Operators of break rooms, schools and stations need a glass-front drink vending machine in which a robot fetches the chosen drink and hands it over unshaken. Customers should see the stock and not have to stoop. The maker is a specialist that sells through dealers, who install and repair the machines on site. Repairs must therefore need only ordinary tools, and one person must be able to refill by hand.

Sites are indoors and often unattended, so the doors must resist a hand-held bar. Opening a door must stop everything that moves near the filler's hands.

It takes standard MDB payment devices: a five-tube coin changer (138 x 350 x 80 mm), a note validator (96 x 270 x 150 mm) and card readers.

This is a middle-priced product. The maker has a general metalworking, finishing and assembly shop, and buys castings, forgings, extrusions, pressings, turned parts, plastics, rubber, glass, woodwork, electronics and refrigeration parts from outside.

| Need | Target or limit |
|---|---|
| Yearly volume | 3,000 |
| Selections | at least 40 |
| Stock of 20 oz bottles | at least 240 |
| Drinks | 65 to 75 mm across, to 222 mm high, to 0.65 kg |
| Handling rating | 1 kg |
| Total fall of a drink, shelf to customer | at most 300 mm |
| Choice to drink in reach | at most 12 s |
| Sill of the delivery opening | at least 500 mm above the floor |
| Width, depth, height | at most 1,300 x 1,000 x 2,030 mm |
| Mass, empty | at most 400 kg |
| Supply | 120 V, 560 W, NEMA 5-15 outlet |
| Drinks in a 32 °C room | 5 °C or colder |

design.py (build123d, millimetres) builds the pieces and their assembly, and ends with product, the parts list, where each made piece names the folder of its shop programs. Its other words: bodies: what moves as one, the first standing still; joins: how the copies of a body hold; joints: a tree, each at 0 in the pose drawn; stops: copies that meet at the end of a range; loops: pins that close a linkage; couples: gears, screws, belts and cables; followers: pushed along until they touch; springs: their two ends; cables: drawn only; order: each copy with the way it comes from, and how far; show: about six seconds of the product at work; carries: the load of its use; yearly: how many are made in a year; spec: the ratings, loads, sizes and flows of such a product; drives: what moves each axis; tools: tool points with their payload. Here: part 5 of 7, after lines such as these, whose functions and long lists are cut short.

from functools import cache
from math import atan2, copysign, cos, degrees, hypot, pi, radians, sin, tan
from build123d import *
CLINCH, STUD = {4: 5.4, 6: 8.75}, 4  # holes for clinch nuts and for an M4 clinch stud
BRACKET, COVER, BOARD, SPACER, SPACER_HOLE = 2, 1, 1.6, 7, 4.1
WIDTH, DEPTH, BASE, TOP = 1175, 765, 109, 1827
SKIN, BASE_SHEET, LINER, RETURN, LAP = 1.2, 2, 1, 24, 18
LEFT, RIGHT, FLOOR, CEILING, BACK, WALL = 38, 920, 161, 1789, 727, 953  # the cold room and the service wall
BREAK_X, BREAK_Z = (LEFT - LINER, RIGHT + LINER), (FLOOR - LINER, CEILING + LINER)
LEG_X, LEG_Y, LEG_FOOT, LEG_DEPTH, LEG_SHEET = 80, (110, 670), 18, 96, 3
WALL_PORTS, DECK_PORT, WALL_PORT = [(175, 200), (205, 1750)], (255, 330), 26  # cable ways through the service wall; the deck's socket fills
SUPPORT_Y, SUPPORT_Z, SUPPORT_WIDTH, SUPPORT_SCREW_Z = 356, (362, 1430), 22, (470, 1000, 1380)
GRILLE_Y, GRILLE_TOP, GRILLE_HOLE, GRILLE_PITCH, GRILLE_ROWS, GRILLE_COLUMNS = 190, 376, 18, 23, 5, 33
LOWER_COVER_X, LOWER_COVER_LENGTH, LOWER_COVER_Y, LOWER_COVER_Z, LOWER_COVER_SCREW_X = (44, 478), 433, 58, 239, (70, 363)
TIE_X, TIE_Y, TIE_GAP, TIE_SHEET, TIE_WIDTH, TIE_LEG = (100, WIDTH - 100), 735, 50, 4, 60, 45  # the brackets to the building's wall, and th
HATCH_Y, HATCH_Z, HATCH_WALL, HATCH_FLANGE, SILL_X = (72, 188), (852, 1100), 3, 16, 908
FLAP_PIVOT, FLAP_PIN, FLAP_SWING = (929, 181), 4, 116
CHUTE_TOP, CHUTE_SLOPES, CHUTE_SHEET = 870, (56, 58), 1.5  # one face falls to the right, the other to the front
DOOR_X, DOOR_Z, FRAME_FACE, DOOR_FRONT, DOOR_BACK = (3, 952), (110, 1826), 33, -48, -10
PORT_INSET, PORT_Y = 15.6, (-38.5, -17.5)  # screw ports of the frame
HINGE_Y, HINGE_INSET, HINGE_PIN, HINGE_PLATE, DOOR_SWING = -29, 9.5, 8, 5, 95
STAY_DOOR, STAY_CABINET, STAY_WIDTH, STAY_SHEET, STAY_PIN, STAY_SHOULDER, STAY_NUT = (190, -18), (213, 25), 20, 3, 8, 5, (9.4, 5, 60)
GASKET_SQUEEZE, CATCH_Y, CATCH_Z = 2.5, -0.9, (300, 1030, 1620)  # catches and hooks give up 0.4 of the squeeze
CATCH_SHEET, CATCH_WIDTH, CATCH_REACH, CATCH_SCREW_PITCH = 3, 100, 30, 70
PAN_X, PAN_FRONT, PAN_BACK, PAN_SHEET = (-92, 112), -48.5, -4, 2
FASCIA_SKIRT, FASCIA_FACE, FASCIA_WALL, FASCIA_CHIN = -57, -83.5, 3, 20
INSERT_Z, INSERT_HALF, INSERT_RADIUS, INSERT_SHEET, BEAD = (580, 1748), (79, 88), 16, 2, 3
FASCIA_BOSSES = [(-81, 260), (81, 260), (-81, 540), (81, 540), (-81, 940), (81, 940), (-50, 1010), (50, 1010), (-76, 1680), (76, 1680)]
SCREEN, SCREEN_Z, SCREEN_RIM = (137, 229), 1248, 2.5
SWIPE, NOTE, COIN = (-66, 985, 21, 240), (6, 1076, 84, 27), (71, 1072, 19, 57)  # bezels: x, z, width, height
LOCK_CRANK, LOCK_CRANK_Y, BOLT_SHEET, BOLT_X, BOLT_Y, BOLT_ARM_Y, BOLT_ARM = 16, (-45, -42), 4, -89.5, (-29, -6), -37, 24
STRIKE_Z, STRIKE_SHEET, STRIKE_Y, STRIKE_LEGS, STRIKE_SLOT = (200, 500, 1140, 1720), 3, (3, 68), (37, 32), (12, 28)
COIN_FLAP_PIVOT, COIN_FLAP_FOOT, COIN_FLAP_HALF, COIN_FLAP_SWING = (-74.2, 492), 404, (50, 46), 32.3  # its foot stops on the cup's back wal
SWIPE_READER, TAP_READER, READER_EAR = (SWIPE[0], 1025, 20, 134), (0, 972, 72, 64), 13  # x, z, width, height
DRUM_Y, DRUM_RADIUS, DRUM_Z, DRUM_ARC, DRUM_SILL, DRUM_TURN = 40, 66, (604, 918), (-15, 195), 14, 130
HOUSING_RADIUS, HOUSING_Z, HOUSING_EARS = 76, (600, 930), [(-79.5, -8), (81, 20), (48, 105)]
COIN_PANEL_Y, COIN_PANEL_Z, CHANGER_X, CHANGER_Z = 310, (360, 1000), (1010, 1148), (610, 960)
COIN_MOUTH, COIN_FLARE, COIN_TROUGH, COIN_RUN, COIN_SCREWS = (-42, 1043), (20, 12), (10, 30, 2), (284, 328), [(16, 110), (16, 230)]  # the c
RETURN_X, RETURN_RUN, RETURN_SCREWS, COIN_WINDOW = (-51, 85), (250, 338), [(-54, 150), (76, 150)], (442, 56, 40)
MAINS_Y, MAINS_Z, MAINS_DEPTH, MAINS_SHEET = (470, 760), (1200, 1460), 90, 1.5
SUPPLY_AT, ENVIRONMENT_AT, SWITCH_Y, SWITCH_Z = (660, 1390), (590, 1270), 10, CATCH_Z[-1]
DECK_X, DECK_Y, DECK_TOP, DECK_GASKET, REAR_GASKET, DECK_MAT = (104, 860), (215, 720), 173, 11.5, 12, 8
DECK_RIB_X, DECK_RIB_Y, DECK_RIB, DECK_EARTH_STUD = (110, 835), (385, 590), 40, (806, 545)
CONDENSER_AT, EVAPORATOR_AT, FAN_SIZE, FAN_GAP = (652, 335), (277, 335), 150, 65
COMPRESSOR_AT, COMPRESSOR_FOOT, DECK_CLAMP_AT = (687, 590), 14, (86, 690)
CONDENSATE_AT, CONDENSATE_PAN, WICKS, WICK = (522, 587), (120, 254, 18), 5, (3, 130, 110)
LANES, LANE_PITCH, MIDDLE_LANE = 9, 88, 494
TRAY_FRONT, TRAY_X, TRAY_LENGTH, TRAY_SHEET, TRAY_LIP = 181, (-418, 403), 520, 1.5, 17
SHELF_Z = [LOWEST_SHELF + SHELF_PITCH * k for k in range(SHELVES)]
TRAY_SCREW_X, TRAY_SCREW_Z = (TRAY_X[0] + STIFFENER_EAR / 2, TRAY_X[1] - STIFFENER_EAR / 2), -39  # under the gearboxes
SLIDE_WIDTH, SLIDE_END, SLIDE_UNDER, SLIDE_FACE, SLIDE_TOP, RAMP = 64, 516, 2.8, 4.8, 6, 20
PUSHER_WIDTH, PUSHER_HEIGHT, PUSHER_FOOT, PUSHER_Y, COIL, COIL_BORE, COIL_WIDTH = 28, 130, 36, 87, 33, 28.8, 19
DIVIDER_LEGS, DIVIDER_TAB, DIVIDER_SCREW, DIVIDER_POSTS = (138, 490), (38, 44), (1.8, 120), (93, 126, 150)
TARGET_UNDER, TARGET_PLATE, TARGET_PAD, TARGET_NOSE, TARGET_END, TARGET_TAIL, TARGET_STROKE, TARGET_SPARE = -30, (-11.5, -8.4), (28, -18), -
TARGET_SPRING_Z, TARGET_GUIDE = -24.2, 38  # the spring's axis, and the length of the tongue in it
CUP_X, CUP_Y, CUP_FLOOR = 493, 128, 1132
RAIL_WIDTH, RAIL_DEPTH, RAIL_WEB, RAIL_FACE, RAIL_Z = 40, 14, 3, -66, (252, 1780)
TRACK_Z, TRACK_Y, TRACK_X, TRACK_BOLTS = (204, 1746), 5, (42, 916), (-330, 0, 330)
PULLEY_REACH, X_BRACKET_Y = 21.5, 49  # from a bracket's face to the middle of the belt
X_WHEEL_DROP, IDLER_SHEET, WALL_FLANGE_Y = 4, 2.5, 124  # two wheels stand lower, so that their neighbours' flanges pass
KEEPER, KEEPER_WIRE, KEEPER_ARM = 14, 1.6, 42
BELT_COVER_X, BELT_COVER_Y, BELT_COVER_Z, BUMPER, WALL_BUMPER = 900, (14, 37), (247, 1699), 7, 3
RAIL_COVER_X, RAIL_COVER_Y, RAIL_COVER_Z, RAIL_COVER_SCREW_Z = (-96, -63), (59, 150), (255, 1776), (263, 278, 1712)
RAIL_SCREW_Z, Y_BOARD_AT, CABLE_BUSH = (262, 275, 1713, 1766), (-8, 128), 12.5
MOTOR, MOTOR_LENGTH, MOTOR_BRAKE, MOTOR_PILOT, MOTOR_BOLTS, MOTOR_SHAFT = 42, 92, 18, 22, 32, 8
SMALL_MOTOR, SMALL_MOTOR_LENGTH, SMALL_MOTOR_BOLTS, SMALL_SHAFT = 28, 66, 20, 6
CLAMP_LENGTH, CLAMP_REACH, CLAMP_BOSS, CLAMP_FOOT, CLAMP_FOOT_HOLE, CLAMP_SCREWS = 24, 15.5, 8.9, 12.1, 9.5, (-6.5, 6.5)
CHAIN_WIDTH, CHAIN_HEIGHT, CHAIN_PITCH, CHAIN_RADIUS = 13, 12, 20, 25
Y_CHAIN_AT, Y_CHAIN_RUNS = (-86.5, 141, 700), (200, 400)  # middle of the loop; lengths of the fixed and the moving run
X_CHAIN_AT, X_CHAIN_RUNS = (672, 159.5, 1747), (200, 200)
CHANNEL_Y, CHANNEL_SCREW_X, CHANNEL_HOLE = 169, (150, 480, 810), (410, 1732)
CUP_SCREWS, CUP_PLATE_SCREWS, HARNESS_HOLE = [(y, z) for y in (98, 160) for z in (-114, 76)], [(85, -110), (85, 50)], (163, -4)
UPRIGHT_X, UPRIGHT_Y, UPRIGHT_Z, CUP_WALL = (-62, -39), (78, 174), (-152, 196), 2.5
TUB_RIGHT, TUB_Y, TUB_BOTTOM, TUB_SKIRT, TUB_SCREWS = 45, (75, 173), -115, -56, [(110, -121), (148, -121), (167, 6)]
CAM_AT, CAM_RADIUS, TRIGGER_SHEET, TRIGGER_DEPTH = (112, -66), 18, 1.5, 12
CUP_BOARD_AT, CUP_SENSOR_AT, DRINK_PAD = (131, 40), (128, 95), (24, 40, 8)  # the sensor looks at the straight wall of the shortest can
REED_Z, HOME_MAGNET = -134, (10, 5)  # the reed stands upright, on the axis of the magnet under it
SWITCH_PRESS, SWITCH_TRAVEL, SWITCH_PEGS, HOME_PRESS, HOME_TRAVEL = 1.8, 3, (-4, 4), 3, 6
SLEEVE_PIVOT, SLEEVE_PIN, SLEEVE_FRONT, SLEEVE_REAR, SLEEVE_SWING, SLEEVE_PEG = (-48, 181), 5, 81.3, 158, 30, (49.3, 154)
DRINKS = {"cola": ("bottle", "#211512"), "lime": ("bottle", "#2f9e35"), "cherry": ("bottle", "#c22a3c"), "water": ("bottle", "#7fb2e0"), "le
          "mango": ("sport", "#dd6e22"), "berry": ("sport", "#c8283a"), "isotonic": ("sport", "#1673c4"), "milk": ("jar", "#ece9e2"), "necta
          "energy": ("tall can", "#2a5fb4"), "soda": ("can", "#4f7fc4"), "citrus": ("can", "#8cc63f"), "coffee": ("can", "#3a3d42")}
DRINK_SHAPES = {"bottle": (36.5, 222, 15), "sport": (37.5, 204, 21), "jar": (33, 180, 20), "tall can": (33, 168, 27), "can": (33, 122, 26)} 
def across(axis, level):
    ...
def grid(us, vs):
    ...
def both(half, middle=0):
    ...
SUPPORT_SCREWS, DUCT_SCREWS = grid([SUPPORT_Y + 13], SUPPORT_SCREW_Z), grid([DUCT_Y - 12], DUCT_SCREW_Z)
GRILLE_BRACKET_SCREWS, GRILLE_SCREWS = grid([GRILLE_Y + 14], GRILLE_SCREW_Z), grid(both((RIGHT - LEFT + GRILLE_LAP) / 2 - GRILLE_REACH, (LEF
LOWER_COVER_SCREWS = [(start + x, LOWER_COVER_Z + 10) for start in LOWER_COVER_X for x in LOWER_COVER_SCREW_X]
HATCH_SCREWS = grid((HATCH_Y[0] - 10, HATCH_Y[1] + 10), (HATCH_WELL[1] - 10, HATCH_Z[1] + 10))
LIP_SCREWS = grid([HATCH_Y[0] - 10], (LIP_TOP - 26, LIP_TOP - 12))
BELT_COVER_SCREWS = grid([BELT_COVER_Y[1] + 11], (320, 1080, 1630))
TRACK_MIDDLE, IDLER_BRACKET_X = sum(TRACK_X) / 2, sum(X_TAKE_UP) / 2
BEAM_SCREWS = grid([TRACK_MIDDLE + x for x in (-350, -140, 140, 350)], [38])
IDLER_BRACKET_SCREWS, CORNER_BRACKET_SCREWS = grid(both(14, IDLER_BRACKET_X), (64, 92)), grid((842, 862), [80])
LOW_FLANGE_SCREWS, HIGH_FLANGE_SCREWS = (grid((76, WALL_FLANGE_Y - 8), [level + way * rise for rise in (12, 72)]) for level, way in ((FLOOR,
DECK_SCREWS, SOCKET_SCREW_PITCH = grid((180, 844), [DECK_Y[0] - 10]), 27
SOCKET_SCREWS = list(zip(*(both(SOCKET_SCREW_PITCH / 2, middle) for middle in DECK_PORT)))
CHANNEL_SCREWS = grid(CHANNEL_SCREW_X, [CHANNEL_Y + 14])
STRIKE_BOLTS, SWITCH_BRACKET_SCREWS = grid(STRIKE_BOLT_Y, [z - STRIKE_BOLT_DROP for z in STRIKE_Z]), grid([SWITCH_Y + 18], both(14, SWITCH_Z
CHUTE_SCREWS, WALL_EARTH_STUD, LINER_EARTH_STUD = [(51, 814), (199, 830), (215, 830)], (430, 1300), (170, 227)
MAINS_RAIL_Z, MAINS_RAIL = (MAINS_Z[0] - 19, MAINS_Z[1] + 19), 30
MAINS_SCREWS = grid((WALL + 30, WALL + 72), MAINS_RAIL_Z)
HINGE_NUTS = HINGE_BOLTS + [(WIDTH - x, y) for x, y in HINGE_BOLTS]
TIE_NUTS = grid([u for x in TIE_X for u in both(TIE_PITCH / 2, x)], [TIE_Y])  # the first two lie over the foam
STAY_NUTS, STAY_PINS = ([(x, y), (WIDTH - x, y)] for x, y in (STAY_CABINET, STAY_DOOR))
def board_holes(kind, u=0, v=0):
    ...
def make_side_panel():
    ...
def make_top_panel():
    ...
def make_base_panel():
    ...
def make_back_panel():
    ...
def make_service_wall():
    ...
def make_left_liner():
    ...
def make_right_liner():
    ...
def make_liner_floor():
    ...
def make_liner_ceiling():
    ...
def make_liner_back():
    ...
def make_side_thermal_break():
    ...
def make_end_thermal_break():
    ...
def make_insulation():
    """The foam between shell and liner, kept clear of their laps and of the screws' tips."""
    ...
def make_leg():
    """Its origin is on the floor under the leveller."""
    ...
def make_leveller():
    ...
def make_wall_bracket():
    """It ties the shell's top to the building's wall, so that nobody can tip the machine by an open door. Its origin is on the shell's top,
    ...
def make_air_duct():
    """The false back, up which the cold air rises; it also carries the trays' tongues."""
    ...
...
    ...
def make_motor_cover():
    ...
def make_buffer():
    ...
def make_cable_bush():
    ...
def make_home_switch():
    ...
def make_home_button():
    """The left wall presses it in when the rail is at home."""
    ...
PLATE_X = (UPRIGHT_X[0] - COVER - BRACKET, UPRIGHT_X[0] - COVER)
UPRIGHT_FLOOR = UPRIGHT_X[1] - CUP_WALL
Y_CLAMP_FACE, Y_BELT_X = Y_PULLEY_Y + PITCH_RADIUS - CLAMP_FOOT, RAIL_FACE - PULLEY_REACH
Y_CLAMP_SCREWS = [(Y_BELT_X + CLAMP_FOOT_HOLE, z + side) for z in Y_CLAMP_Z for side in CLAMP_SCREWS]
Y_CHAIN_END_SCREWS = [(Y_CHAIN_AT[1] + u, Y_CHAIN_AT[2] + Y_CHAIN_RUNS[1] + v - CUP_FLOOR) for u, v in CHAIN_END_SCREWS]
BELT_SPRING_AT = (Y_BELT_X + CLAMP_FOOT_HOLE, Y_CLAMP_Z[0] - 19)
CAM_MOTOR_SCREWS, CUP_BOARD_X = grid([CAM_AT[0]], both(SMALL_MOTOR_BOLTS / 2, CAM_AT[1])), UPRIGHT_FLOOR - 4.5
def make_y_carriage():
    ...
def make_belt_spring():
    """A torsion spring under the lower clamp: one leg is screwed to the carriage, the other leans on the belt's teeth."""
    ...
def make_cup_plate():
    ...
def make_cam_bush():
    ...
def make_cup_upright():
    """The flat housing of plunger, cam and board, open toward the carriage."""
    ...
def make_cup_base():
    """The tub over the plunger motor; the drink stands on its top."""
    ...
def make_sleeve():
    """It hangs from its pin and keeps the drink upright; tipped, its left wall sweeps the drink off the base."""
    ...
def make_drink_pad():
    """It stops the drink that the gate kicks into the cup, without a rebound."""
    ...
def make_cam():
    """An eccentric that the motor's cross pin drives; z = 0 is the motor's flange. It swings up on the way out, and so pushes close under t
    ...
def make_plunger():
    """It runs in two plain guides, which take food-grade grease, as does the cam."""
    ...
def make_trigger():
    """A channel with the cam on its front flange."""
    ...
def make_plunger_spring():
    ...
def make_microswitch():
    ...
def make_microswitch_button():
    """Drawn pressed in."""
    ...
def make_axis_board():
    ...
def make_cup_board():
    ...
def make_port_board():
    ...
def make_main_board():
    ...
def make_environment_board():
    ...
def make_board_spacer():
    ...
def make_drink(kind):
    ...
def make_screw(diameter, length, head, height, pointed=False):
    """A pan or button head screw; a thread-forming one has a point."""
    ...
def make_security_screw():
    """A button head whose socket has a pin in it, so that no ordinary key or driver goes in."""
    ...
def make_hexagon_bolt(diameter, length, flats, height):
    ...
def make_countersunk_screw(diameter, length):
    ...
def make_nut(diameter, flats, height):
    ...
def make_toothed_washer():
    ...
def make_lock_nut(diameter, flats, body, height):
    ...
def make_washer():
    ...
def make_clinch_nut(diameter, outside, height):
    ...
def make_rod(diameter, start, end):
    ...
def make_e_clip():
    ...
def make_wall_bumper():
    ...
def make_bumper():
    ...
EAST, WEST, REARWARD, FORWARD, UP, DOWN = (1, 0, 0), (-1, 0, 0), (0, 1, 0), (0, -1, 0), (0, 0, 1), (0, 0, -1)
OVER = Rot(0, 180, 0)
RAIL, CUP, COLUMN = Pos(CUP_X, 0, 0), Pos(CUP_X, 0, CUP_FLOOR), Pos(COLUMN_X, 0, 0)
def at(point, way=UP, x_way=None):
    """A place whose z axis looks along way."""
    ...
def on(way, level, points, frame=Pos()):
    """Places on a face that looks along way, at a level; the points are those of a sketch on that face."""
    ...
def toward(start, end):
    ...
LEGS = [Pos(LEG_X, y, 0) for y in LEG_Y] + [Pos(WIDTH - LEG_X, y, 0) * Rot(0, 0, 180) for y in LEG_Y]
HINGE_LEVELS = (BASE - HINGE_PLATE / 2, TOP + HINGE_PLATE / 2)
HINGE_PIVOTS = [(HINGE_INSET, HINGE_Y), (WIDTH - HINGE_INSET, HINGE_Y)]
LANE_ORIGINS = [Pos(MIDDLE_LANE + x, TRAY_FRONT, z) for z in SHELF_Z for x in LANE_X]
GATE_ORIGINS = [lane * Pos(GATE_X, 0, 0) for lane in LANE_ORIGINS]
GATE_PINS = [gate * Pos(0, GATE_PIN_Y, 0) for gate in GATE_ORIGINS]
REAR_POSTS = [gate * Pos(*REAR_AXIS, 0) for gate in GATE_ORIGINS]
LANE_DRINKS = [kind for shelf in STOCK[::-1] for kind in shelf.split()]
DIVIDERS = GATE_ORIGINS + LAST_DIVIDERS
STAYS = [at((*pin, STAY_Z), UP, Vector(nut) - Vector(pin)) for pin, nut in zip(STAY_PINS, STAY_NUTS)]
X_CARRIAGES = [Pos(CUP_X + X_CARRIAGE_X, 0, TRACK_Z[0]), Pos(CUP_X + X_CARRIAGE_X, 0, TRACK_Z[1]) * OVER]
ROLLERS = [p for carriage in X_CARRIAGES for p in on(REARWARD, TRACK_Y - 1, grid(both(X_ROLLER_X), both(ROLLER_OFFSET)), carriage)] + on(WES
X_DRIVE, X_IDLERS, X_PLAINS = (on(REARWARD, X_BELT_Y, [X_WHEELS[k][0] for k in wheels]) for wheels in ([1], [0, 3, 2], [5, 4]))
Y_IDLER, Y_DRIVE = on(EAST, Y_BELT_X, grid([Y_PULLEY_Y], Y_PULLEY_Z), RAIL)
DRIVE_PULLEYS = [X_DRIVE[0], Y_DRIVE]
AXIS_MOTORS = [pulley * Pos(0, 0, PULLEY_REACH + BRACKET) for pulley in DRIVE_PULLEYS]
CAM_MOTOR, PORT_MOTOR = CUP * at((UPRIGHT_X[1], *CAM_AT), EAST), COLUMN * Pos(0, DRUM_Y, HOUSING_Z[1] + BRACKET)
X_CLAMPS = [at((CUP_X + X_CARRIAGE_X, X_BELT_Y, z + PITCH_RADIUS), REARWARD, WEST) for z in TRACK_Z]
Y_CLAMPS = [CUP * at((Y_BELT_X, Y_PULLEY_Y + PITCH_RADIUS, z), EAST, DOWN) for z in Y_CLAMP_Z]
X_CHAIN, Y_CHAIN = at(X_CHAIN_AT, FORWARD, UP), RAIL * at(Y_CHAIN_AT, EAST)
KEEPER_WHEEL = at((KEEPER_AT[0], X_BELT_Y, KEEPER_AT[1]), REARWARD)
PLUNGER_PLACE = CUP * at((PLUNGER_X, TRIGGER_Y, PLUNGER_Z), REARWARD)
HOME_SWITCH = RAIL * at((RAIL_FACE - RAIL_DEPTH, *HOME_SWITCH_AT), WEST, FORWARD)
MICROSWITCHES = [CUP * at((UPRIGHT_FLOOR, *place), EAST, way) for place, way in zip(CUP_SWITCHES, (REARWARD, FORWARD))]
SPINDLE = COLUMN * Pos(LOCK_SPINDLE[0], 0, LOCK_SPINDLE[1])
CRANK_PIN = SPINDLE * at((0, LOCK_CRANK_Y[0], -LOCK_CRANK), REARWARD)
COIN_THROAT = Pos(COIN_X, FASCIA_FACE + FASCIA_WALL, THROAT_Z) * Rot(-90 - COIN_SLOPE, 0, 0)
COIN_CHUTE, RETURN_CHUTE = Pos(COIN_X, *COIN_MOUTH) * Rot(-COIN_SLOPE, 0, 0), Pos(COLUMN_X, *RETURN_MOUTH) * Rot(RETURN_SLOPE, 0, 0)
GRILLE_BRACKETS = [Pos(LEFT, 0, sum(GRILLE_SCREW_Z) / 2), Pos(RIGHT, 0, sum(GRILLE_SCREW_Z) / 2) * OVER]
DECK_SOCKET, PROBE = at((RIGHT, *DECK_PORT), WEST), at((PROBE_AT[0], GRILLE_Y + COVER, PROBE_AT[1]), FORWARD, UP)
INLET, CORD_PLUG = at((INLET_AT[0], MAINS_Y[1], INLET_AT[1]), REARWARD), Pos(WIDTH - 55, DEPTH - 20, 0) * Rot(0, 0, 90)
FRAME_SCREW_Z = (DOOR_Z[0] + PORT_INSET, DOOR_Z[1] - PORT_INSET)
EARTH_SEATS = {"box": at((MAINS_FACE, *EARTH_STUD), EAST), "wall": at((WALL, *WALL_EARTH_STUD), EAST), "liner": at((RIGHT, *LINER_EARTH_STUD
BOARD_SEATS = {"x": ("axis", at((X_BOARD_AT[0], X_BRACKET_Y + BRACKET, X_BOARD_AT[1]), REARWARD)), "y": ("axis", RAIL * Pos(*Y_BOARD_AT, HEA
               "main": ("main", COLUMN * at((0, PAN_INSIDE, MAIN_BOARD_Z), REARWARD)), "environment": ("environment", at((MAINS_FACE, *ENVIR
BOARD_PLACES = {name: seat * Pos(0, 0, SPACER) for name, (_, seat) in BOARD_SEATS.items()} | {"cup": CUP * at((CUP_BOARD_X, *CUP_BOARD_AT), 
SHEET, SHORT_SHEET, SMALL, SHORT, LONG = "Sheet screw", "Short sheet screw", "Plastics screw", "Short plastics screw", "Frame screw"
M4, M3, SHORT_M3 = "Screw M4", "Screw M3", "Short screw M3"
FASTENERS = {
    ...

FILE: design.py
    "reader studs": ("Clinch stud", on(REARWARD, PAN_FRONT, READER_STUDS, COLUMN)),
    "box stud": ("Earth stud", on(EAST, MAINS_FACE - MAINS_SHEET, [EARTH_STUD])),
    "wall stud": ("Earth stud", on(EAST, WALL - SKIN, [WALL_EARTH_STUD])),
    "liner stud": ("Earth stud", on(WEST, RIGHT + LINER, [LINER_EARTH_STUD])),
    "deck stud": ("Earth stud", on(UP, DECK_TOP - BRACKET, [DECK_EARTH_STUD])),
    "deck clamp": ("Deck bolt", on(UP, DECK_TOP + BRACKET, [DECK_CLAMP_AT])),
    "compressor": ("Deck bolt", on(UP, DECK_TOP + COMPRESSOR_FOOT, COMPRESSOR_SCREWS)),
    "glass door stay": ("Stay screw", on(DOWN, DOOR_Z[0], STAY_PINS[:1])),
    "service door stay": ("Stay screw", on(DOWN, DOOR_Z[0], STAY_PINS[1:])),
    "stay guides": ("Stay screw", on(DOWN, BASE, STAY_NUTS)),
    "bolt guides": ("Stay screw", on(EAST, PAN_X[0] + PAN_SHEET, BOLT_GUIDES, COLUMN)),
    "rail bush": ("Cable bush", on(EAST, RAIL_BRACKET, [RAIL_CABLE_HOLE], RAIL)),
    "cup bush": ("Cable bush", on(WEST, PLATE_X[0], [HARNESS_HOLE], CUP)),
    "channel bush": ("Cable bush", on(REARWARD, CHANNEL_Y + TRAY_SHEET, [CHANNEL_HOLE])),
    "lower hinges": ("Hinge bolt", on(DOWN, BASE - HINGE_PLATE, HINGE_NUTS)),
    "upper hinges": ("Hinge bolt", on(UP, TOP + HINGE_PLATE, HINGE_NUTS)),
    "strikes": ("Short bolt", on(EAST, WALL + STRIKE_SHEET, STRIKE_BOLTS)),
    "wall brackets": ("Short bolt", on(UP, TOP + TIE_SHEET, TIE_NUTS)),
    "duct": (SHEET, on(EAST, LEFT + SKIN, DUCT_SCREWS) + on(WEST, RIGHT - SKIN, DUCT_SCREWS)),
    "supports": (SHEET, on(EAST, LEFT + TRAY_SHEET, SUPPORT_SCREWS) + on(WEST, RIGHT - TRAY_SHEET, SUPPORT_SCREWS)),
    "deck": (SHEET, on(UP, FLOOR + BRACKET, DECK_SCREWS)),
    "grille brackets": (SHEET, on(EAST, LEFT + TRAY_SHEET, GRILLE_BRACKET_SCREWS) + on(WEST, RIGHT - TRAY_SHEET, GRILLE_BRACKET_SCREWS)),
    "grille": (SHEET, on(FORWARD, GRILLE_Y, GRILLE_SCREWS)),
    "trays": (SHEET, on(FORWARD, SUPPORT_Y - TRAY_SHEET, [(MIDDLE_LANE + x, z + TRAY_SCREW_Z) for z in SHELF_Z for x in TRAY_SCREW_X])),
    "discharge frame": (SHEET, on(WEST, RIGHT - 2, HATCH_SCREWS)),
    "lip": (SHEET, on(WEST, RIGHT - 2 - TRAY_SHEET, LIP_SCREWS)),
    "lower brackets": (SHEET, on(UP, FLOOR + IDLER_SHEET, IDLER_BRACKET_SCREWS) + on(UP, FLOOR + BRACKET, CORNER_BRACKET_SCREWS)),
    "upper brackets": (SHEET, on(DOWN, CEILING - IDLER_SHEET, IDLER_BRACKET_SCREWS) + on(DOWN, CEILING - BRACKET, CORNER_BRACKET_SCREWS)),
    "wall flanges": (SHEET, on(WEST, RIGHT - BRACKET, LOW_FLANGE_SCREWS + HIGH_FLANGE_SCREWS)),
    "lower beam": (SHEET, on(UP, FLOOR + BRACKET, BEAM_SCREWS)),
    "upper beam": (SHEET, on(DOWN, CEILING - BRACKET, BEAM_SCREWS)),
    "chain channel": (SHEET, on(DOWN, CEILING - TRAY_SHEET, CHANNEL_SCREWS)),
    "lower covers": (SHEET, on(FORWARD, GRILLE_Y - COVER, LOWER_COVER_SCREWS)),
    "belt cover": (SHEET, on(WEST, RIGHT - COVER, BELT_COVER_SCREWS)),
    "chute": (SHEET, on(EAST, WALL + CHUTE_SHEET, CHUTE_SCREWS)),
    "coin chute": (SHEET, on(UP, 0, COIN_SCREWS, COIN_CHUTE)),
    "return chute": (SHEET, on(UP, 0, RETURN_SCREWS, RETURN_CHUTE)),
    "switch bracket": (SHEET, on(EAST, WALL + MAINS_SHEET, SWITCH_BRACKET_SCREWS)),
    "mains box": (SHEET, on(FORWARD, MAINS_Y[0], MAINS_SCREWS)),
    "mains cover": (SHEET, on(EAST, WALL + MAINS_DEPTH + COVER, MAINS_COVER_SCREWS)),
    "changer": (SHEET, on(FORWARD, COIN_PANEL_Y - 2, CHANGER_SCREWS)),
    "fascia": (SHEET, on(REARWARD, PAN_INSIDE, FASCIA_BOSSES, COLUMN)),
    "port housing": (SHEET, on(UP, HOUSING_Z[1] + BRACKET, HOUSING_EARS, COLUMN)),
    "port plate": (SHEET, on(REARWARD, PAN_INSIDE + BRACKET, PORT_PLATE_SCREWS, COLUMN)),
    "motor cover": (SHEET, on(DOWN, HEAD_Z - BRACKET, MOTOR_COVER_SCREWS, RAIL)),
    "cup": (SHEET, on(WEST, PLATE_X[0], CUP_SCREWS, CUP)),
    "door frame": (LONG, on(WEST, DOOR_X[0], grid(PORT_Y, FRAME_SCREW_Z)) + on(EAST, DOOR_X[1], grid(PORT_Y, FRAME_SCREW_Z))),
    "catches": (SHEET, on(EAST, DOOR_X[1] + CATCH_SHEET, CATCH_SCREWS)),
    "deck socket": (SMALL, on(WEST, RIGHT - 3, SOCKET_SCREWS)),
    "lower clamp": (SMALL, on(UP, CLAMP_REACH + BRACKET, grid(CLAMP_SCREWS, [-CLAMP_BOSS]), X_CLAMPS[0])),
    "upper clamp": (SMALL, on(UP, CLAMP_REACH + BRACKET, grid(CLAMP_SCREWS, [-CLAMP_BOSS]), X_CLAMPS[1])),
    "y clamps": (SMALL, on(FORWARD, Y_CLAMP_FACE - BRACKET, Y_CLAMP_SCREWS, CUP)),
    "cup plate": (SMALL, on(WEST, PLATE_X[1], CUP_PLATE_SCREWS, CUP)),
    "cup base": (SMALL, on(EAST, UPRIGHT_X[1] + CUP_WALL, TUB_SCREWS, CUP)),
    **{f"dividers {shelf}": (SMALL, [d * at((*DIVIDER_SCREW, -TRAY_SHEET), DOWN) for d in DIVIDERS if round(d.position.Z) == z]) for shelf, z in enumerate(SHELF_Z, 1)},
    "cup board": (SHORT, on(UP, BOARD, board_holes("cup"), BOARD_PLACES["cup"])),
    "x chain": (SHORT, on(DOWN, X_CHAIN_AT[2] - CHAIN_RADIUS - CHAIN_HEIGHT / 2 - TRAY_SHEET, [X_CHAIN_SCREW])),
    "deck units": (SHORT_SHEET, on(UP, DECK_TOP + 2, COIL_SCREWS + FAN_SCREWS)),
    "x motor": (M4, on(DOWN, -BRACKET, MOTOR_SCREWS, AXIS_MOTORS[0])),
    "y motor": (M4, on(DOWN, -BRACKET, MOTOR_SCREWS, AXIS_MOTORS[1])),
    "keeper": (M4, on(FORWARD, X_BRACKET_Y - KEEPER_WIRE, [KEEPER_SCREW])),
    "rail foot": (M4, on(UP, FOOT_Z + BRACKET, FLANGE_SCREWS, RAIL)),
    "rail head": (M4, on(DOWN, HEAD_Z - BRACKET, FLANGE_SCREWS, RAIL)),
    "rail cover": (SHORT_SHEET, on(EAST, RAIL_COVER_X[1], RAIL_COVER_SCREWS, RAIL)),
    "readers": ("Lock nut M4", on(REARWARD, PAN_INSIDE + VALIDATOR_FLANGE, READER_STUDS, COLUMN)),
    "validator": ("Lock nut M4", on(REARWARD, PAN_INSIDE + VALIDATOR_FLANGE, VALIDATOR_STUDS, COLUMN)),
    "screen and lock": (M4, on(REARWARD, PAN_INSIDE, SCREEN_SCREWS + LOCK_SCREWS, COLUMN)),
    "crank washer": ("Washer M4", on(REARWARD, LOCK_CRANK_Y[1], [LOCK_SPINDLE], COLUMN)),
    "crank": (M4, on(REARWARD, LOCK_CRANK_Y[1] + 0.8, [LOCK_SPINDLE], COLUMN)),
    "rail": ("Lock nut M4", on(WEST, RAIL_FACE - RAIL_WEB, grid([CUP_Y], RAIL_SCREW_Z), RAIL)),
    "y stop": ("Stop screw", on(EAST, RAIL_FACE, [(CUP_Y, STOP_SCREW_Z)], RAIL)),
    "y stop nut": ("Lock nut M4", on(WEST, RAIL_FACE - RAIL_WEB, [(CUP_Y, STOP_SCREW_Z)], RAIL)),
    **{f"{name} rollers": ("Lock nut M5", [roller * Pos(0, 0, -BRACKET) * OVER for roller in ROLLERS[4 * k:4 * k + 4]]) for k, name in enumerate(("lower", "upper", "y"))},
    **{f"{name} washer": ("Toothed washer", [seat]) for name, seat in EARTH_SEATS.items()},
    **{f"{name} earth": ("Nut M4", [seat * Pos(0, 0, 0.5)]) for name, seat in EARTH_SEATS.items()},
    "cam motor": (M3, on(WEST, UPRIGHT_FLOOR, CAM_MOTOR_SCREWS, CUP)),
    "port motor": (M3, on(DOWN, -BRACKET, grid([0], both(SMALL_MOTOR_BOLTS / 2)), PORT_MOTOR)),
    "supply": (SHORT, on(EAST, MAINS_FACE + 2, SUPPLY_SCREWS)),
    "x chain end": (SHORT, on(REARWARD, HEAD_FLANGE_Y + 2, X_CHAIN_END_SCREWS, RAIL)),
    "y chain": (SHORT_M3, on(WEST, RAIL_FACE - RAIL_DEPTH - 1.5, [Y_CHAIN_SCREW], RAIL)),
    "y chain end": (SHORT, on(WEST, PLATE_X[0] - 2, Y_CHAIN_END_SCREWS, CUP)),
    "home switch": (SHORT_M3, on(WEST, RAIL_FACE - RAIL_DEPTH - 2, [HOME_SWITCH_AT], RAIL)),
    "belt spring": (SHORT, on(FORWARD, Y_CLAMP_FACE - BRACKET - 1.2, [BELT_SPRING_AT], CUP)),
    "x pulley": ("Set screw", on(REARWARD, MOTOR_SHAFT / 2 + 4.5, [(0, 10.5)], DRIVE_PULLEYS[0])),
    "y pulley": ("Set screw", on(REARWARD, MOTOR_SHAFT / 2 + 4.5, [(0, 10.5)], DRIVE_PULLEYS[1])),
    **{f"{end} track": ("Track screw", on(FORWARD, TRACK_Y, grid([TRACK_MIDDLE + x for x in TRACK_BOLTS], [z]))) for end, z in zip(("lower", "upper"), TRACK_Z)},
    **{f"{end} track nuts": ("Nut M4", on(REARWARD, TRACK_Y + RAIL_DEPTH + BRACKET, grid([TRACK_MIDDLE + x for x in TRACK_BOLTS], [z]))) for end, z in zip(("lower", "upper"), TRACK_Z)},
    **{f"{name} spacers": ("Board spacer", on(UP, 0, board_holes(kind), seat)) for name, (kind, seat) in BOARD_SEATS.items()},
}


def fasteners(piece):
    return [place for name, places in FASTENERS.values() if name == piece for place in places]


def copies(part, places):
    return [place * part for place in places]


def in_lane(kind):
    """A drink stands between the pusher and the front knuckle."""
    return Pos(1.2, PUSHER_Y - DRINK_SHAPES[DRINKS[kind][0]][0], SLIDE_TOP)


def drinks(kind):
    lanes = [lane * in_lane(kind) for lane, stocked in zip(LANE_ORIGINS, LANE_DRINKS) if stocked == kind]
    return copies(make_drink(kind), lanes)


if __name__ == "__main__":
    assembly = Compound(children=[
        Pos(WIDTH / 2, 0, BASE) * make_base_panel(),  # Base panel-1
        Pos(WIDTH / 2, 0, TOP) * OVER * make_top_panel(),  # Top panel-1
        *copies(make_side_panel(), [Pos(0, 0, (BASE + TOP) / 2), Pos(WIDTH, 0, (BASE + TOP) / 2) * OVER]),  # Side panel
        make_back_panel(),  # Back panel-1
        make_service_wall(),  # Service wall-1
        make_left_liner(),  # Left liner-1
        make_right_liner(),  # Right liner-1
        make_liner_floor(),  # Liner floor-1
        make_liner_ceiling(),  # Liner ceiling-1
        make_liner_back(),  # Liner back-1
        *copies(make_side_thermal_break(), [Pos(x, 0, sum(BREAK_Z) / 2) * Rot(0, turn, 0) for x, turn in zip(BREAK_X, (180, 0))]),  # Side thermal break
        *copies(make_end_thermal_break(), [Pos(sum(BREAK_X) / 2, 0, z) * Rot(0, turn, 0) for z, turn in zip(BREAK_Z, (90, -90))]),  # End thermal break
        make_insulation(),  # Insulation-1
        *copies(make_leg(), LEGS),  # Leg
        *copies(make_nut(12, 18, 10.8), [leg * Pos(0, 0, LEG_FOOT + LEG_SHEET) for leg in LEGS]),  # Leg nut
        *copies(make_leveller(), LEGS),  # Leveller
        *copies(make_wall_bracket(), [Pos(x, TIE_Y, TOP) for x in TIE_X]),  # Wall bracket
        make_air_duct(),  # Air duct-1
        make_left_tray_support(),  # Left tray support-1
        make_right_tray_support(),  # Right tray support-1
        *copies(make_grille_bracket(), GRILLE_BRACKETS),  # Grille bracket
        make_return_grille(),  # Return grille-1
        *copies(make_lower_cover(), [Pos(x, 0, 0) for x in LOWER_COVER_X]),  # Lower cover
        *copies(make_lamp(), [Pos(LEFT, 20, 0), Pos((BELT_COVER_X + RIGHT) / 2, BELT_COVER_Y[1] + COVER, 0) * Rot(0, 0, 90)]),  # Lamp
        *copies(make_grommet(), on(EAST, RIGHT, WALL_PORTS)),  # Grommet
        make_discharge_frame(),  # Discharge frame-1
        make_discharge_lip(),  # Discharge lip-1
        Pos(*FLAP_PIVOT, 0) * make_discharge_flap(),  # Discharge flap-1
        Pos(*FLAP_PIVOT, HATCH_Z[1] - 11) * make_flap_spring(),  # Flap spring-1
        Pos(*FLAP_PIVOT, 0) * make_flap_pin(),  # Flap pin-1

        make_discharge_chute(),  # Discharge chute-1

        make_deck_pan(),  # Deck pan-1
        *copies(make_deck_rib(), [Pos(0, y, 0) for y in DECK_RIB_Y]),  # Deck rib
        DECK_SOCKET * make_deck_socket(),  # Deck socket-1
        DECK_SOCKET * make_deck_plug(),  # Deck plug-1
        make_deck_gasket(),  # Deck gasket-1
        make_rear_gasket(),  # Rear gasket-1
        make_deck_mat(),  # Deck mat-1
        make_lead_plug(),  # Lead plug-1
        Pos(*DECK_CLAMP_AT, FLOOR) * make_deck_clamp(),  # Deck clamp-1
        Pos(*DECK_CLAMP_AT, FLOOR) * make_deck_spacer(),  # Deck spacer-1
        make_deck_hood(),  # Deck hood-1
        Pos(*CONDENSER_AT, DECK_TOP) * make_condenser(),  # Condenser-1
        Pos(*EVAPORATOR_AT, DECK_TOP) * make_evaporator(),  # Evaporator-1
        *copies(make_fan(), [Pos(x, y + FAN_GAP, DECK_TOP) for x, y in (CONDENSER_AT, EVAPORATOR_AT)]),  # Fan
        Pos(*COMPRESSOR_AT, DECK_TOP) * make_compressor(),  # Compressor-1
        toward(*TUBES["discharge"]) * make_discharge_tube(),  # Discharge tube-1
        toward(*TUBES["liquid"]) * make_liquid_tube(),  # Liquid tube-1
        toward(*TUBES["suction"]) * make_suction_tube(),  # Suction tube-1
        Pos(*CONDENSATE_AT, DECK_TOP) * make_condensate_pan(),  # Condensate pan-1
        Pos(CONDENSATE_AT[0], CONDENSATE_AT[1] + 50, DECK_TOP + 2) * make_wicks(),  # Wicks-1
        PROBE * make_temperature_probe(),  # Temperature probe-1

        *copies(make_tray(), [Pos(MIDDLE_LANE, TRAY_FRONT, z) for z in SHELF_Z]),  # Tray
        *copies(make_tray_stiffener(), [Pos(MIDDLE_LANE, TRAY_FRONT, z) for z in SHELF_Z]),  # Tray stiffener
        *copies(make_slide(), LANE_ORIGINS),  # Slide
        *copies(make_pusher(), [lane * Pos(0, PUSHER_Y, 0) for lane in LANE_ORIGINS]),  # Pusher
        *copies(make_pusher_spring(), LANE_ORIGINS),  # Pusher spring
        *copies(make_gate_frame(), DIVIDERS),  # Gate frame
        *copies(make_gate_knuckles(), GATE_PINS),  # Gate knuckles
        *copies(make_kicker(), GATE_PINS),  # Kicker
        *copies(make_rear_knuckle(), REAR_POSTS),  # Rear knuckle
        *copies(make_knuckle_spring(), GATE_PINS),  # Knuckle spring
        *copies(make_drive_pin(), GATE_PINS),  # Drive pin
        *copies(make_gate_follower(), GATE_PINS),  # Gate follower
        *copies(make_gate_target(), GATE_ORIGINS),  # Gate target
        *copies(make_gearbox(), GATE_ORIGINS),  # Gearbox
        *copies(make_target_spring(), [gate * at((0, TARGET_END, TARGET_SPRING_Z), REARWARD) for gate in GATE_ORIGINS]),  # Target spring
        *drinks("cola"),  # Cola bottle
        *drinks("lime"),  # Lime bottle
        *drinks("cherry"),  # Cherry bottle
        *drinks("water"),  # Water bottle
        *drinks("lemon"),  # Lemon bottle
        *drinks("orange"),  # Orange bottle
        *drinks("mango"),  # Mango bottle
        *drinks("berry"),  # Berry bottle
        *drinks("isotonic"),  # Isotonic bottle
        *drinks("milk"),  # Milk bottle
        *drinks("nectar"),  # Nectar bottle
        *drinks("grape"),  # Grape bottle
        *drinks("energy"),  # Energy can
        *drinks("soda"),  # Soda can
        *drinks("citrus"),  # Citrus can
        *drinks("coffee"),  # Coffee can

        *copies(make_x_beam(), [Pos(TRACK_MIDDLE, 0, FLOOR), Pos(TRACK_MIDDLE, 0, CEILING) * OVER]),  # X beam
        *copies(make_x_track(), [at((TRACK_MIDDLE, TRACK_Y, z), EAST, FORWARD) for z in TRACK_Z]),  # X track
        *copies(make_x_carriage(), X_CARRIAGES),  # X carriage
        *copies(make_belt_bracket(), X_CARRIAGES),  # Belt bracket
        *copies(make_roller_stud(), ROLLERS),  # Roller stud
        *copies(make_roller_tyre(), ROLLERS),  # Roller tyre
        *copies(make_idler_bracket(), [Pos(IDLER_BRACKET_X, 0, FLOOR), Pos(IDLER_BRACKET_X, 0, CEILING) * OVER]),  # Idler bracket
        make_motor_bracket(),  # Motor bracket-1
        make_corner_bracket(),  # Corner bracket-1
        AXIS_MOTORS[0] * make_x_motor(),  # X motor-1
        AXIS_MOTORS[0] * make_axis_motor_shaft(),  # X motor shaft-1
        AXIS_MOTORS[1] * make_axis_motor(),  # Axis motor-1
        AXIS_MOTORS[1] * make_axis_motor_shaft(),  # Axis motor shaft-1
        *copies(make_drive_pulley(), DRIVE_PULLEYS),  # Drive pulley
        *copies(make_idler_wheel(), X_IDLERS + [Y_IDLER]),  # Idler wheel
        *copies(make_tension_stud(), X_IDLERS[:2]),  # Tension stud
        *copies(make_thumb_nut(), [idler * Pos(0, 0, PULLEY_REACH + IDLER_SHEET) for idler in X_IDLERS[:2]]),  # Thumb nut
        *copies(make_idler_stud(), [X_IDLERS[2], Y_IDLER]),  # Idler stud
        *copies(make_plain_wheel(), X_PLAINS),  # Plain wheel
        *copies(make_idler_stud(), X_PLAINS),  # Plain stud
        Pos(KEEPER_AT[0], X_BRACKET_Y - KEEPER_WIRE / 2, KEEPER_AT[1]) * make_keeper_spring(),  # Keeper spring-1
        KEEPER_WHEEL * make_keeper_wheel(),  # Keeper wheel-1
        across("y", X_BELT_Y).location * make_x_belt(),  # X belt-1
        *copies(make_belt_clamp(), X_CLAMPS + Y_CLAMPS),  # Belt clamp
        make_belt_cover(),  # Belt cover-1
        Pos(LEFT, 104, 280) * make_wall_bumper(),  # Wall bumper-1
        at((BELT_COVER_X, sum(BELT_COVER_Y) / 2, FOOT_Z + 3), EAST) * make_bumper(),  # Bumper-1
        make_chain_channel(),  # Chain channel-1
        X_CHAIN * make_x_chain(),  # X chain-1
        X_CHAIN * Pos(0, X_CHAIN_RUNS[1], 0) * make_chain_end(),  # X chain end-1

        RAIL * Pos(RAIL_FACE, CUP_Y, 0) * make_y_rail(),  # Y rail-1
        RAIL * make_rail_foot(),  # Rail foot-1
        RAIL * make_rail_head(),  # Rail head-1
        RAIL * make_rail_cover(),  # Rail cover-1
        RAIL * make_motor_cover(),  # Motor cover-1
        *copies(make_buffer(), on(EAST, RAIL_FACE, grid([CUP_Y], BUFFER_Z), RAIL)),  # Buffer
        HOME_SWITCH * make_home_switch(),  # Home switch-1
        HOME_SWITCH * make_home_button(),  # Home button-1
        RAIL * Pos(UPRIGHT_FLOOR - 3, CUP_Y, FOOT_Z + BRACKET) * make_rod(HOME_MAGNET[0], 0, HOME_MAGNET[1]),  # Home magnet-1
        RAIL * across("x", Y_BELT_X).location * make_y_belt(),  # Y belt-1
        Y_CHAIN * make_y_chain(),  # Y chain-1
        Y_CHAIN * Pos(0, Y_CHAIN_RUNS[1], 0) * make_chain_end(),  # Y chain end-1

        CUP * make_y_carriage(),  # Y carriage-1
        CUP * Pos(BELT_SPRING_AT[0], Y_CLAMP_FACE, BELT_SPRING_AT[1]) * make_belt_spring(),  # Belt spring-1
        CUP * make_cup_plate(),  # Cup plate-1
        CUP * at((UPRIGHT_X[0], *CAM_AT), EAST) * make_cam_bush(),  # Cam bush-1
        CUP * make_cup_upright(),  # Cup upright-1
        CUP * make_cup_base(),  # Cup base-1
        CUP * make_sleeve(),  # Sleeve-1
        CUP * make_drink_pad(),  # Drink pad-1
        CUP * at((SLEEVE_PIVOT[0], UPRIGHT_Y[0] + 1, SLEEVE_PIVOT[1]), REARWARD) * make_rod(SLEEVE_PIN, 0, 45),  # Sleeve pin-1
        CAM_MOTOR * make_small_motor(),  # Plunger motor-1
        CAM_MOTOR * make_small_motor_shaft(),  # Plunger motor shaft-1
        CAM_MOTOR * make_cam(),  # Cam-1
        PLUNGER_PLACE * make_plunger(),  # Plunger-1
        PLUNGER_PLACE * Pos(0, 0, -0.7) * make_e_clip(),  # Plunger clip-1
        CUP * make_trigger(),  # Trigger-1
        PLUNGER_PLACE * Pos(0, 0, TRIGGER_DEPTH) * make_plunger_spring(),  # Plunger spring-1
        *copies(make_microswitch(), MICROSWITCHES),  # Plunger switch
        *copies(make_microswitch_button(), [MICROSWITCHES[0], MICROSWITCHES[1] * Pos(SWITCH_PRESS, 0, 0)]),  # Switch button
        CUP * at((UPRIGHT_FLOOR, *CUP_SENSOR_AT), WEST) * make_barrel_sensor(),  # Cup drink sensor-1
        CUP * at((UPRIGHT_FLOOR, CUP_Y, REED_Z), WEST, UP) * make_flat_sensor(),  # Reed switch-1

        *copies(make_hinge_plate(), [place for z in HINGE_LEVELS for place in (Pos(0, 0, z), Pos(WIDTH, 0, z) * OVER)]),  # Hinge plate
        *copies(make_hinge_pin(), on(UP, BASE, HINGE_PIVOTS) + on(DOWN, TOP, HINGE_PIVOTS)),  # Hinge pin
        *copies(make_stay(), STAYS),  # Stay
        Pos(DOOR_X[0], 0, DOOR_CENTRE[2]) * make_door_stile(),  # Door stile-1
        Pos(DOOR_X[1], 0, DOOR_CENTRE[2]) * OVER * make_latch_stile(),  # Latch stile-1
        *copies(make_door_rail(), [Pos(DOOR_CENTRE[0], 0, z) * Rot(0, turn, 0) for z, turn in zip(DOOR_Z, (-90, 90))]),  # Door rail
        Pos(*STAY_DOOR, DOOR_Z[0] + FRAME_WALL) * make_stay_nut(),  # Stay nut-1
        *copies(make_door_catch(), [Pos(0, 0, z) for z in CATCH_Z]),  # Door catch
        Pos(DOOR_CENTRE) * make_glass(),  # Glass-1
        Pos(DOOR_CENTRE) * make_glazing(),  # Glazing-1
        Pos(DOOR_CENTRE) * make_door_border(),  # Door border-1
        Pos(DOOR_CENTRE) * make_door_gasket(),  # Door gasket-1

        COLUMN * make_service_pan(),  # Service pan-1
        COLUMN * make_door_guard(),  # Door guard-1
        COLUMN * make_upper_fascia(),  # Upper fascia-1
        COLUMN * make_lower_fascia(),  # Lower fascia-1
        COLUMN * make_fascia_insert(),  # Fascia insert-1
        COLUMN * Pos(SWIPE[0], FASCIA_FACE - INSERT_SHEET, SWIPE[1]) * make_swipe_bezel(),  # Swipe bezel-1
        COLUMN * Pos(NOTE[0], FASCIA_FACE - INSERT_SHEET, NOTE[1]) * make_note_bezel(),  # Note bezel-1
        COLUMN * Pos(COIN[0], FASCIA_FACE - INSERT_SHEET, COIN[1]) * make_coin_bezel(),  # Coin bezel-1
        COIN_THROAT * make_coin_throat(),  # Coin throat-1
        COLUMN * make_coin_cup(),  # Coin cup-1
        COLUMN * make_coin_tray(),  # Coin tray-1
        COLUMN * Pos(0, *COIN_FLAP_PIVOT) * make_coin_flap(),  # Coin flap-1
        COLUMN * Pos(0, 0, SCREEN_Z) * make_touchscreen(),  # Touchscreen-1
        COLUMN * Pos(SWIPE_READER[0], 0, SWIPE_READER[1]) * make_card_reader(),  # Card reader-1
        COLUMN * Pos(TAP_READER[0], 0, TAP_READER[1]) * make_tap_reader(),  # Tap reader-1
        COLUMN * make_note_validator(),  # Note validator-1
        COLUMN * make_lock_body(),  # Lock body-1
        COLUMN * make_lock_handle(),  # Lock handle-1
        SPINDLE * make_lock_cylinder(),  # Lock cylinder-1
        SPINDLE * make_lock_spindle(),  # Lock spindle-1
        SPINDLE * make_lock_crank(),  # Lock crank-1
        CRANK_PIN * make_rod(4, 0, 12),  # Crank pin-1
        COLUMN * make_lock_bolt(),  # Lock bolt-1
        *copies(make_lock_strike(), [Pos(0, 0, z) for z in STRIKE_Z]),  # Lock strike
        COLUMN * make_port_housing(),  # Port housing-1
        COLUMN * Pos(0, DRUM_Y, 0) * make_port_drum(),  # Port drum-1
        COLUMN * Pos(0, DRUM_Y, 0) * make_port_funnel(),  # Port funnel-1
        COLUMN * Pos(0, DRUM_Y, 0) * make_landing_pad(),  # Landing pad-1
        COLUMN * Pos(0, DRUM_Y, 0) * make_drum_cap(),  # Drum cap-1
        COLUMN * Pos(*HALL_SENSORS[0], DRUM_Z[1] + 2.5) * make_rod(6, 0, 3),  # Magnet-1
        COLUMN * make_port_plate(),  # Port plate-1
        PORT_MOTOR * make_small_motor(),  # Port motor-1
        PORT_MOTOR * make_small_motor_shaft(),  # Port motor shaft-1
        *copies(make_snap_sensor(), on(UP, HOUSING_Z[1] + BRACKET, HALL_SENSORS, COLUMN)),  # Hall sensor
        COLUMN * Pos(*PORT_SENSOR, HOUSING_Z[1] + BRACKET) * make_snap_sensor(),  # Port drink sensor-1

        make_coin_panel(),  # Coin panel-1
        make_coin_changer(),  # Coin changer-1
        COIN_CHUTE * make_coin_chute(),  # Coin chute-1
        COIN_CHUTE * make_chute_bracket(),  # Chute bracket-1
        RETURN_CHUTE * make_return_chute(),  # Return chute-1
        RETURN_CHUTE * make_chute_rail(),  # Chute rail-1
        make_cash_box(),  # Cash box-1
        *copies(make_mains_rail(), [Pos(0, 0, z) for z in MAINS_RAIL_Z]),  # Mains rail
        make_mains_box(),  # Mains box-1
        make_mains_cover(),  # Mains cover-1
        Pos(MAINS_FACE, *SUPPLY_AT) * make_power_supply(),  # Power supply-1
        *copies(make_main_switch(), on(FORWARD, MAINS_Y[0], [MAINS_FRONT["switch"]])),  # Main switch
        *copies(make_breaker(), on(FORWARD, MAINS_Y[0], [MAINS_FRONT["cabinet breaker"], MAINS_FRONT["door breaker"]])),  # Breaker
        *copies(make_harness_bush(), on(FORWARD, MAINS_Y[0], [MAINS_FRONT["gland"]])),  # Harness bush
        INLET * make_mains_inlet(),  # Mains inlet-1
        INLET * make_cord_socket(),  # Cord socket-1
        CORD_PLUG * make_cord_plug(),  # Cord plug-1
        make_switch_bracket(),  # Switch bracket-1
        *copies(make_glass_door_switch(), on(FORWARD, SWITCH_Y, DOOR_SWITCHES[:1])),  # Glass door switch
        *copies(make_door_switch(), on(FORWARD, SWITCH_Y, DOOR_SWITCHES[1:])),  # Door switch
        *copies(make_axis_board(), [BOARD_PLACES["x"], BOARD_PLACES["y"]]),  # Axis board
        BOARD_PLACES["cup"] * make_cup_board(),  # Cup board-1
        BOARD_PLACES["port"] * make_port_board(),  # Port board-1
        BOARD_PLACES["main"] * make_main_board(),  # Main board-1
        BOARD_PLACES["environment"] * make_environment_board(),  # Environment board-1

        *copies(make_board_spacer(), fasteners("Board spacer")),  # Board spacer
        *copies(make_cable_bush(), fasteners("Cable bush")),  # Cable bush
        *copies(make_clinch_nut(6, 11, 4), fasteners("Clinch nut")),  # Clinch nut
        *copies(make_clinch_nut(4, 7.9, 2), fasteners("Clinch nut M4")),  # Clinch nut M4
        *copies(make_rod(STUD, 0, 12), fasteners("Clinch stud")),  # Clinch stud
        *copies(make_rod(STUD, 0, 12), fasteners("Earth stud")),  # Earth stud
        *copies(make_hexagon_bolt(6, 20, 10, 4), fasteners("Deck bolt")),  # Deck bolt
        *copies(make_hexagon_bolt(6, 12, 10, 4), fasteners("Short bolt")),  # Short bolt
        *copies(make_hexagon_bolt(4, 10, 7, 2.8), fasteners("Stop screw")),  # Stop screw
        *copies(make_stay_screw(), fasteners("Stay screw")),  # Stay screw
        *copies(make_security_screw(), fasteners("Hinge bolt")),  # Hinge bolt
        *copies(make_screw(4.2, 13, 8, 3.5, pointed=True), fasteners(SHEET)),  # Sheet screw
        *copies(make_screw(4.2, 9.5, 8, 3.5, pointed=True), fasteners(SHORT_SHEET)),  # Short sheet screw
        *copies(make_screw(4.8, 32, 9.1, 4, pointed=True), fasteners(LONG)),  # Frame screw
        *copies(make_screw(2.9, 9.5, 5.5, 2.4, pointed=True), fasteners(SMALL)),  # Plastics screw
        *copies(make_screw(2.9, 6.5, 5.5, 2.4, pointed=True), fasteners(SHORT)),  # Short plastics screw

        *copies(make_screw(4, 8, 8, 3.1), fasteners(M4)),  # Screw M4
        *copies(make_screw(3, 8, 5.6, 2.4), fasteners(M3)),  # Screw M3
        *copies(make_screw(3, 5, 5.6, 2.4), fasteners(SHORT_M3)),  # Short screw M3
        *copies(make_rod(4, -5, 0), fasteners("Set screw")),  # Set screw
        *copies(make_countersunk_screw(4, 20), fasteners("Track screw")),  # Track screw
        *copies(make_toothed_washer(), fasteners("Toothed washer")),  # Toothed washer
        *copies(make_washer(), fasteners("Washer M4")),  # Washer M4
        *copies(make_nut(4, 7, 3.2), fasteners("Nut M4")),  # Nut M4
        *copies(make_lock_nut(4, 7, 3.2, 5), fasteners("Lock nut M4")),  # Lock nut M4
        *copies(make_lock_nut(5, 8, 4.7, 6.2), fasteners("Lock nut M5")),  # Lock nut M5
    ])


# ---------------------------------------------------------------- Product
def made(material, finish, *names, **words):
    return {name: {"folder": name.lower().replace(" ", "_"), "material": material, "finish": finish, **words} for name in names}


def bought(what, material, finish, *names, grams=None, **words):
    return {name: {"bought": what, "material": material, "finish": finish, **({"grams": grams} if grams else {}), **words} for name in names}


def thread(male, diameter, pitch, start, end):
    return {"male": male, "d": diameter, "pitch": pitch, "from": start, "to": end}


def tapped(diameter, axis, points, start, end):
    k, pitch = "xyz".index(axis), {3: 0.5, 4: 0.7, 5: 0.8, 6: 1}[diameter]
    return [thread(False, diameter, pitch, [*p[:k], start, *p[k:]], [*p[:k], end, *p[k:]]) for p in points]


def stud_thread(start, end):
    return [thread(True, 5, 0.8, [0, 0, start], [0, 0, end])]


def named(piece, numbers):
    return [f"{piece}-{k}" for k in (range(1, numbers + 1) if isinstance(numbers, int) else numbers)]


def one(*pieces):
    return [f"{piece}-1" for piece in pieces]


def fitted(*jobs):
    """The copies that these jobs use."""
    names, counts = [], {}
    for job, (piece, places) in FASTENERS.items():
        first = counts.get(piece, 0)
        counts[piece] = first + len(places)
        names += named(piece, range(first + 1, counts[piece] + 1)) if job in jobs else []
    return names


def drink_name(kind):
    return f"{kind.capitalize()} {'can' if 'can' in DRINKS[kind][0] else 'bottle'}"


def point(place, x=0, y=0, z=0):
    return [round(c, 3) for c in (place * Pos(x, y, z)).position]


def heading(place):
    return [round(c, 3) + 0 for c in place.z_axis.direction]


DC01, GALVANISED, S355, STAINLESS, EXTRUDED, POM = "steel DC01", "galvanised steel DX51D", "structural steel S355", "stainless steel 304", "aluminium 6063-T6", "acetal (POM)"
BLACK_PAINT, WHITE_PAINT, ZINC, WHITE, BLACK, SILVER, BLUE = "#17181a paint", "#f1f2f2 paint", "zinc steel", "#f4f4f2 plastic", "black plastic", "#c4c2c0 paint", "#3562c0 plastic"
X_MOTOR = "brushless gear motor 24 V 30 W, planetary 15.3:1, with encoder, 42 mm"
AXIS_MOTOR = "brushless gear motor 24 V 30 W, planetary 15.3:1, with encoder and holding brake, 42 mm"
PLUNGER_MOTOR = "brushless gear motor 24 V 12 W, 50 rpm, 2 Nm, with built-in commutation and a cross pin, 28 mm"
PORT_DRIVE = "brushed gear motor 24 V 3 W, 15 rpm, 0.6 Nm, with a cross pin, 28 mm"
ROLLER_UNIT, LOCK_UNIT = "ball-bearing track roller 22 x 7, nylon tyre, eccentric stud M5", "vending pop-out handle lock"
IDLER_UNIT, PLAIN_UNIT = "idler pulley HTD 5M 24 teeth with ball bearings, on a post", "plain idler 20 mm with ball bearings, on a post"
X_CHAIN_UNIT, Y_CHAIN_UNIT = "cable chain 13 x 12 R25, 24 links, with end brackets", "cable chain 13 x 12 R25, 34 links, with end brackets"
SMALL_MOTOR_THREADS, POST_THREAD = tapped(3, "z", grid([0], both(SMALL_MOTOR_BOLTS / 2)), 0, 7), tapped(4, "z", [(0, 0)], PULLEY_REACH, PULLEY_REACH - 12)

PIECES = {
    **made(DC01, BLACK_PAINT, "Base panel", "Top panel", "Side panel", "Back panel", "Service wall", "Coin panel", "Mains rail", "Service pan", "Chute bracket", "Chute rail"),
    **made(S355, BLACK_PAINT, "Leg", "Door guard", "Lock bolt", "Wall bracket"),
    **made(DC01, WHITE_PAINT, "Left liner", "Right liner", "Liner floor", "Liner ceiling", "Liner back", "Left tray support", "Right tray support", "Grille bracket", "Return grille", "Lower cover",
           "Tray", "Tray stiffener", "Belt cover", "Chain channel", "Rail cover", "Motor cover"),
    **made(DC01, "#aeb6bb paint", "Air duct"),
    **made(GALVANISED, ZINC, "Deck pan", "Deck rib", "Deck clamp", "Mains box", "Mains cover", "Switch bracket", "Port plate", "X beam", "Idler bracket", "Motor bracket", "Corner bracket",
           "X carriage", "Belt bracket", "Rail foot", "Rail head", "Y carriage", "Cup plate"),
    **made(STAINLESS, "stainless steel", "Discharge chute", "Discharge lip", "Trigger", "Target spring", "Plunger spring"),
    **made("stainless steel 303", "stainless steel", "Drive pin", "Flap pin", "Plunger", "Hinge pin"),
    **made(S355, ZINC, "Hinge plate", "Stay", "Door catch", "Lock strike", "Lock crank"),
    **made(S355, ZINC, "Stay nut", threads=tapped(6, "z", [(0, 0)], 0, STAY_NUT[1])),
    **made("stainless spring steel 301", "stainless steel", "Keeper spring"),
    **made("copper", "copper", "Discharge tube", "Liquid tube", "Suction tube"),
    **made(EXTRUDED, "aluminium", "X track", "Y rail", "Door stile", "Latch stile", "Door rail"),
    **made("ABS", WHITE, "Slide", "Cup upright", "Cup base", "Discharge frame", "Discharge flap"),
    **made("ABS", SILVER, "Upper fascia", "Lower fascia", "Coin cup", "Coin tray", "Coin flap"),
    **made("ABS", "#7d7f80 plastic", "Port drum", "Port funnel", "Drum cap"),
    **made("ABS", BLACK, "Port housing", "Condensate pan", "Cash box", "Coin chute", "Return chute"),
    **made("PVC", BLACK, "Coin throat"),
    **made("PVC", WHITE, "Side thermal break", "End thermal break"),
    **made("PC", "clear", "Gate frame", "Gate knuckles", "Kicker", "Rear knuckle", "Gearbox", "Sleeve"),
    **made("PC", "#4d8ff0 plastic", "Swipe bezel", "Note bezel", "Coin bezel"),
    **made("PC", BLUE, "Door border", "Fascia insert"),
    **made(POM, WHITE, "Pusher", "Gate follower", "Gate target", "Cam", "Keeper wheel"),
    **made(POM, "#c0281e plastic", "Cam bush"),
    **made("PA6-GF30", BLACK, "Belt clamp"),
    **made("foam", "#3a3b3d plastic", "Deck hood", "Rear gasket", "Deck mat", "Lead plug"),
    **made("rubber EPDM", "black rubber", "Deck gasket"),
    **made("FR4", "green plastic", "Axis board", "Cup board", "Port board", "Main board", "Environment board"),

    **bought("two-part polyurethane resin for rigid insulation, 45 kg/m3", "polyurethane resin", "#e3d9a6 plastic", "Insulation", grams=8000),
    **bought("triple-glazed insulating glass unit 902 x 1669 x 25, tempered", "glass", "clear", "Glass", grams=35700),
    **bought("two-part glazing silicone", "silicone", "black rubber", "Glazing"),
    **bought("magnetic bellows door gasket frame, PVC, 12 x 12.5", "rubber", "#2a2b2d plastic", "Door gasket", grams=900),
    **bought("levelling foot M12 x 45", "steel", "blackened steel", "Leveller", grams=115, threads=[thread(True, 12, 1.75, [0, 0, 16], [0, 0, 55])]),
    **bought("LED strip 24 V 9 W, 1320 mm, self-adhesive", "PC", WHITE, "Lamp", grams=85),
    **bought("wall grommet 26 mm, foam rubber", "rubber", "black rubber", "Grommet"),
    **bought("push-in grommet 12.5 mm", "rubber", "black rubber", "Cable bush"),
    **bought("snap bushing 40 mm", "PA6", BLACK, "Harness bush"),
    **bought("snap-in board spacer 7 mm", "PA6", WHITE, "Board spacer"),
    **bought("push-in rubber buffer 8 x 3", "rubber", "black rubber", "Buffer"),
    **bought("self-adhesive rubber bumper 40 x 25 x 3", "rubber", "black rubber", "Wall bumper"),
    **bought("self-adhesive damping pad 24 x 40 x 8", "silicone", "clear", "Drink pad"),
    **bought("self-adhesive closed-cell foam rubber disc 74 x 10", "foam", "#7d7f80 plastic", "Landing pad"),
    **bought("steel spacer 12 x 6.4 x 12", "steel", ZINC, "Deck spacer"),
    **bought("shoulder screw 8 x 5, M6", "steel", ZINC, "Stay screw", threads=[thread(True, 6, 1, [0, 0, 0], [0, 0, -8])]),
    **bought("security button head screw M6 x 12, six-lobe socket with pin", "steel", ZINC, "Hinge bolt", threads=[thread(True, 6, 1, [0, 0, 0], [0, 0, -12])]),
    **bought("grooved pin ISO 8745 5 x 45", "steel", "stainless steel", "Sleeve pin"),
    **bought("grooved pin ISO 8745 4 x 12", "steel", "steel", "Crank pin"),
    **bought("torsion spring 0.8 x 8", "stainless spring steel 301", "stainless steel", "Flap spring", flexible=True),
    **bought("belt tension spring 1.2 x 9", "stainless spring steel 301", "stainless steel", "Belt spring", flexible=True),
    **bought("torsion spring 0.5 x 7, 12 coils, 8 N mm as fitted", "stainless spring steel 301", "stainless steel", "Knuckle spring", flexible=True),
    **bought("constant-force spring 19 x 0.3, 18 N, 760 mm, with a hooked end", "stainless spring steel 301", "stainless steel", "Pusher spring", flexible=True),
    **bought("finned condenser coil 320 x 160", "aluminium", "blackened steel", "Condenser", grams=1900),
    **bought("finned evaporator coil 290 x 180, with drier, capillary and drip tray", "aluminium", "aluminium", "Evaporator", grams=1900),
    **bought("axial fan 120 V 20 W, 150 mm, with an earth terminal, on a foot", "aluminium", BLACK, "Fan", grams=850),
    **bought("hermetic compressor 120 V 350 W, R290, with start relay, thermal protector and rubber feet", "steel", BLACK_PAINT, "Compressor", grams=10500),
    **bought("condensate wick set, five plates 130 x 110 on a foot", "PET", WHITE, "Wicks", grams=70),
    **bought("potted NTC temperature probe 10 k", "PA6", BLACK, "Temperature probe"),
    **bought("sealed round panel socket, 3 poles and earth, 250 V 10 A", "PA6", BLACK, "Deck socket", threads=[thread(True, 24, 1.5, [0, 0, 5], [0, 0, 15])]),
    **bought("sealed keyed round plug with screw ring, 3 poles and earth, 250 V 10 A", "PA6", BLACK, "Deck plug", threads=[thread(False, 24, 1.5, [0, 0, 5], [0, 0, 15])]),
    **bought(X_MOTOR, "steel", "blackened steel", "X motor", grams=620, threads=tapped(4, "z", MOTOR_SCREWS, 0, 9)),
    **bought(X_MOTOR, "steel", "steel", "X motor shaft"),
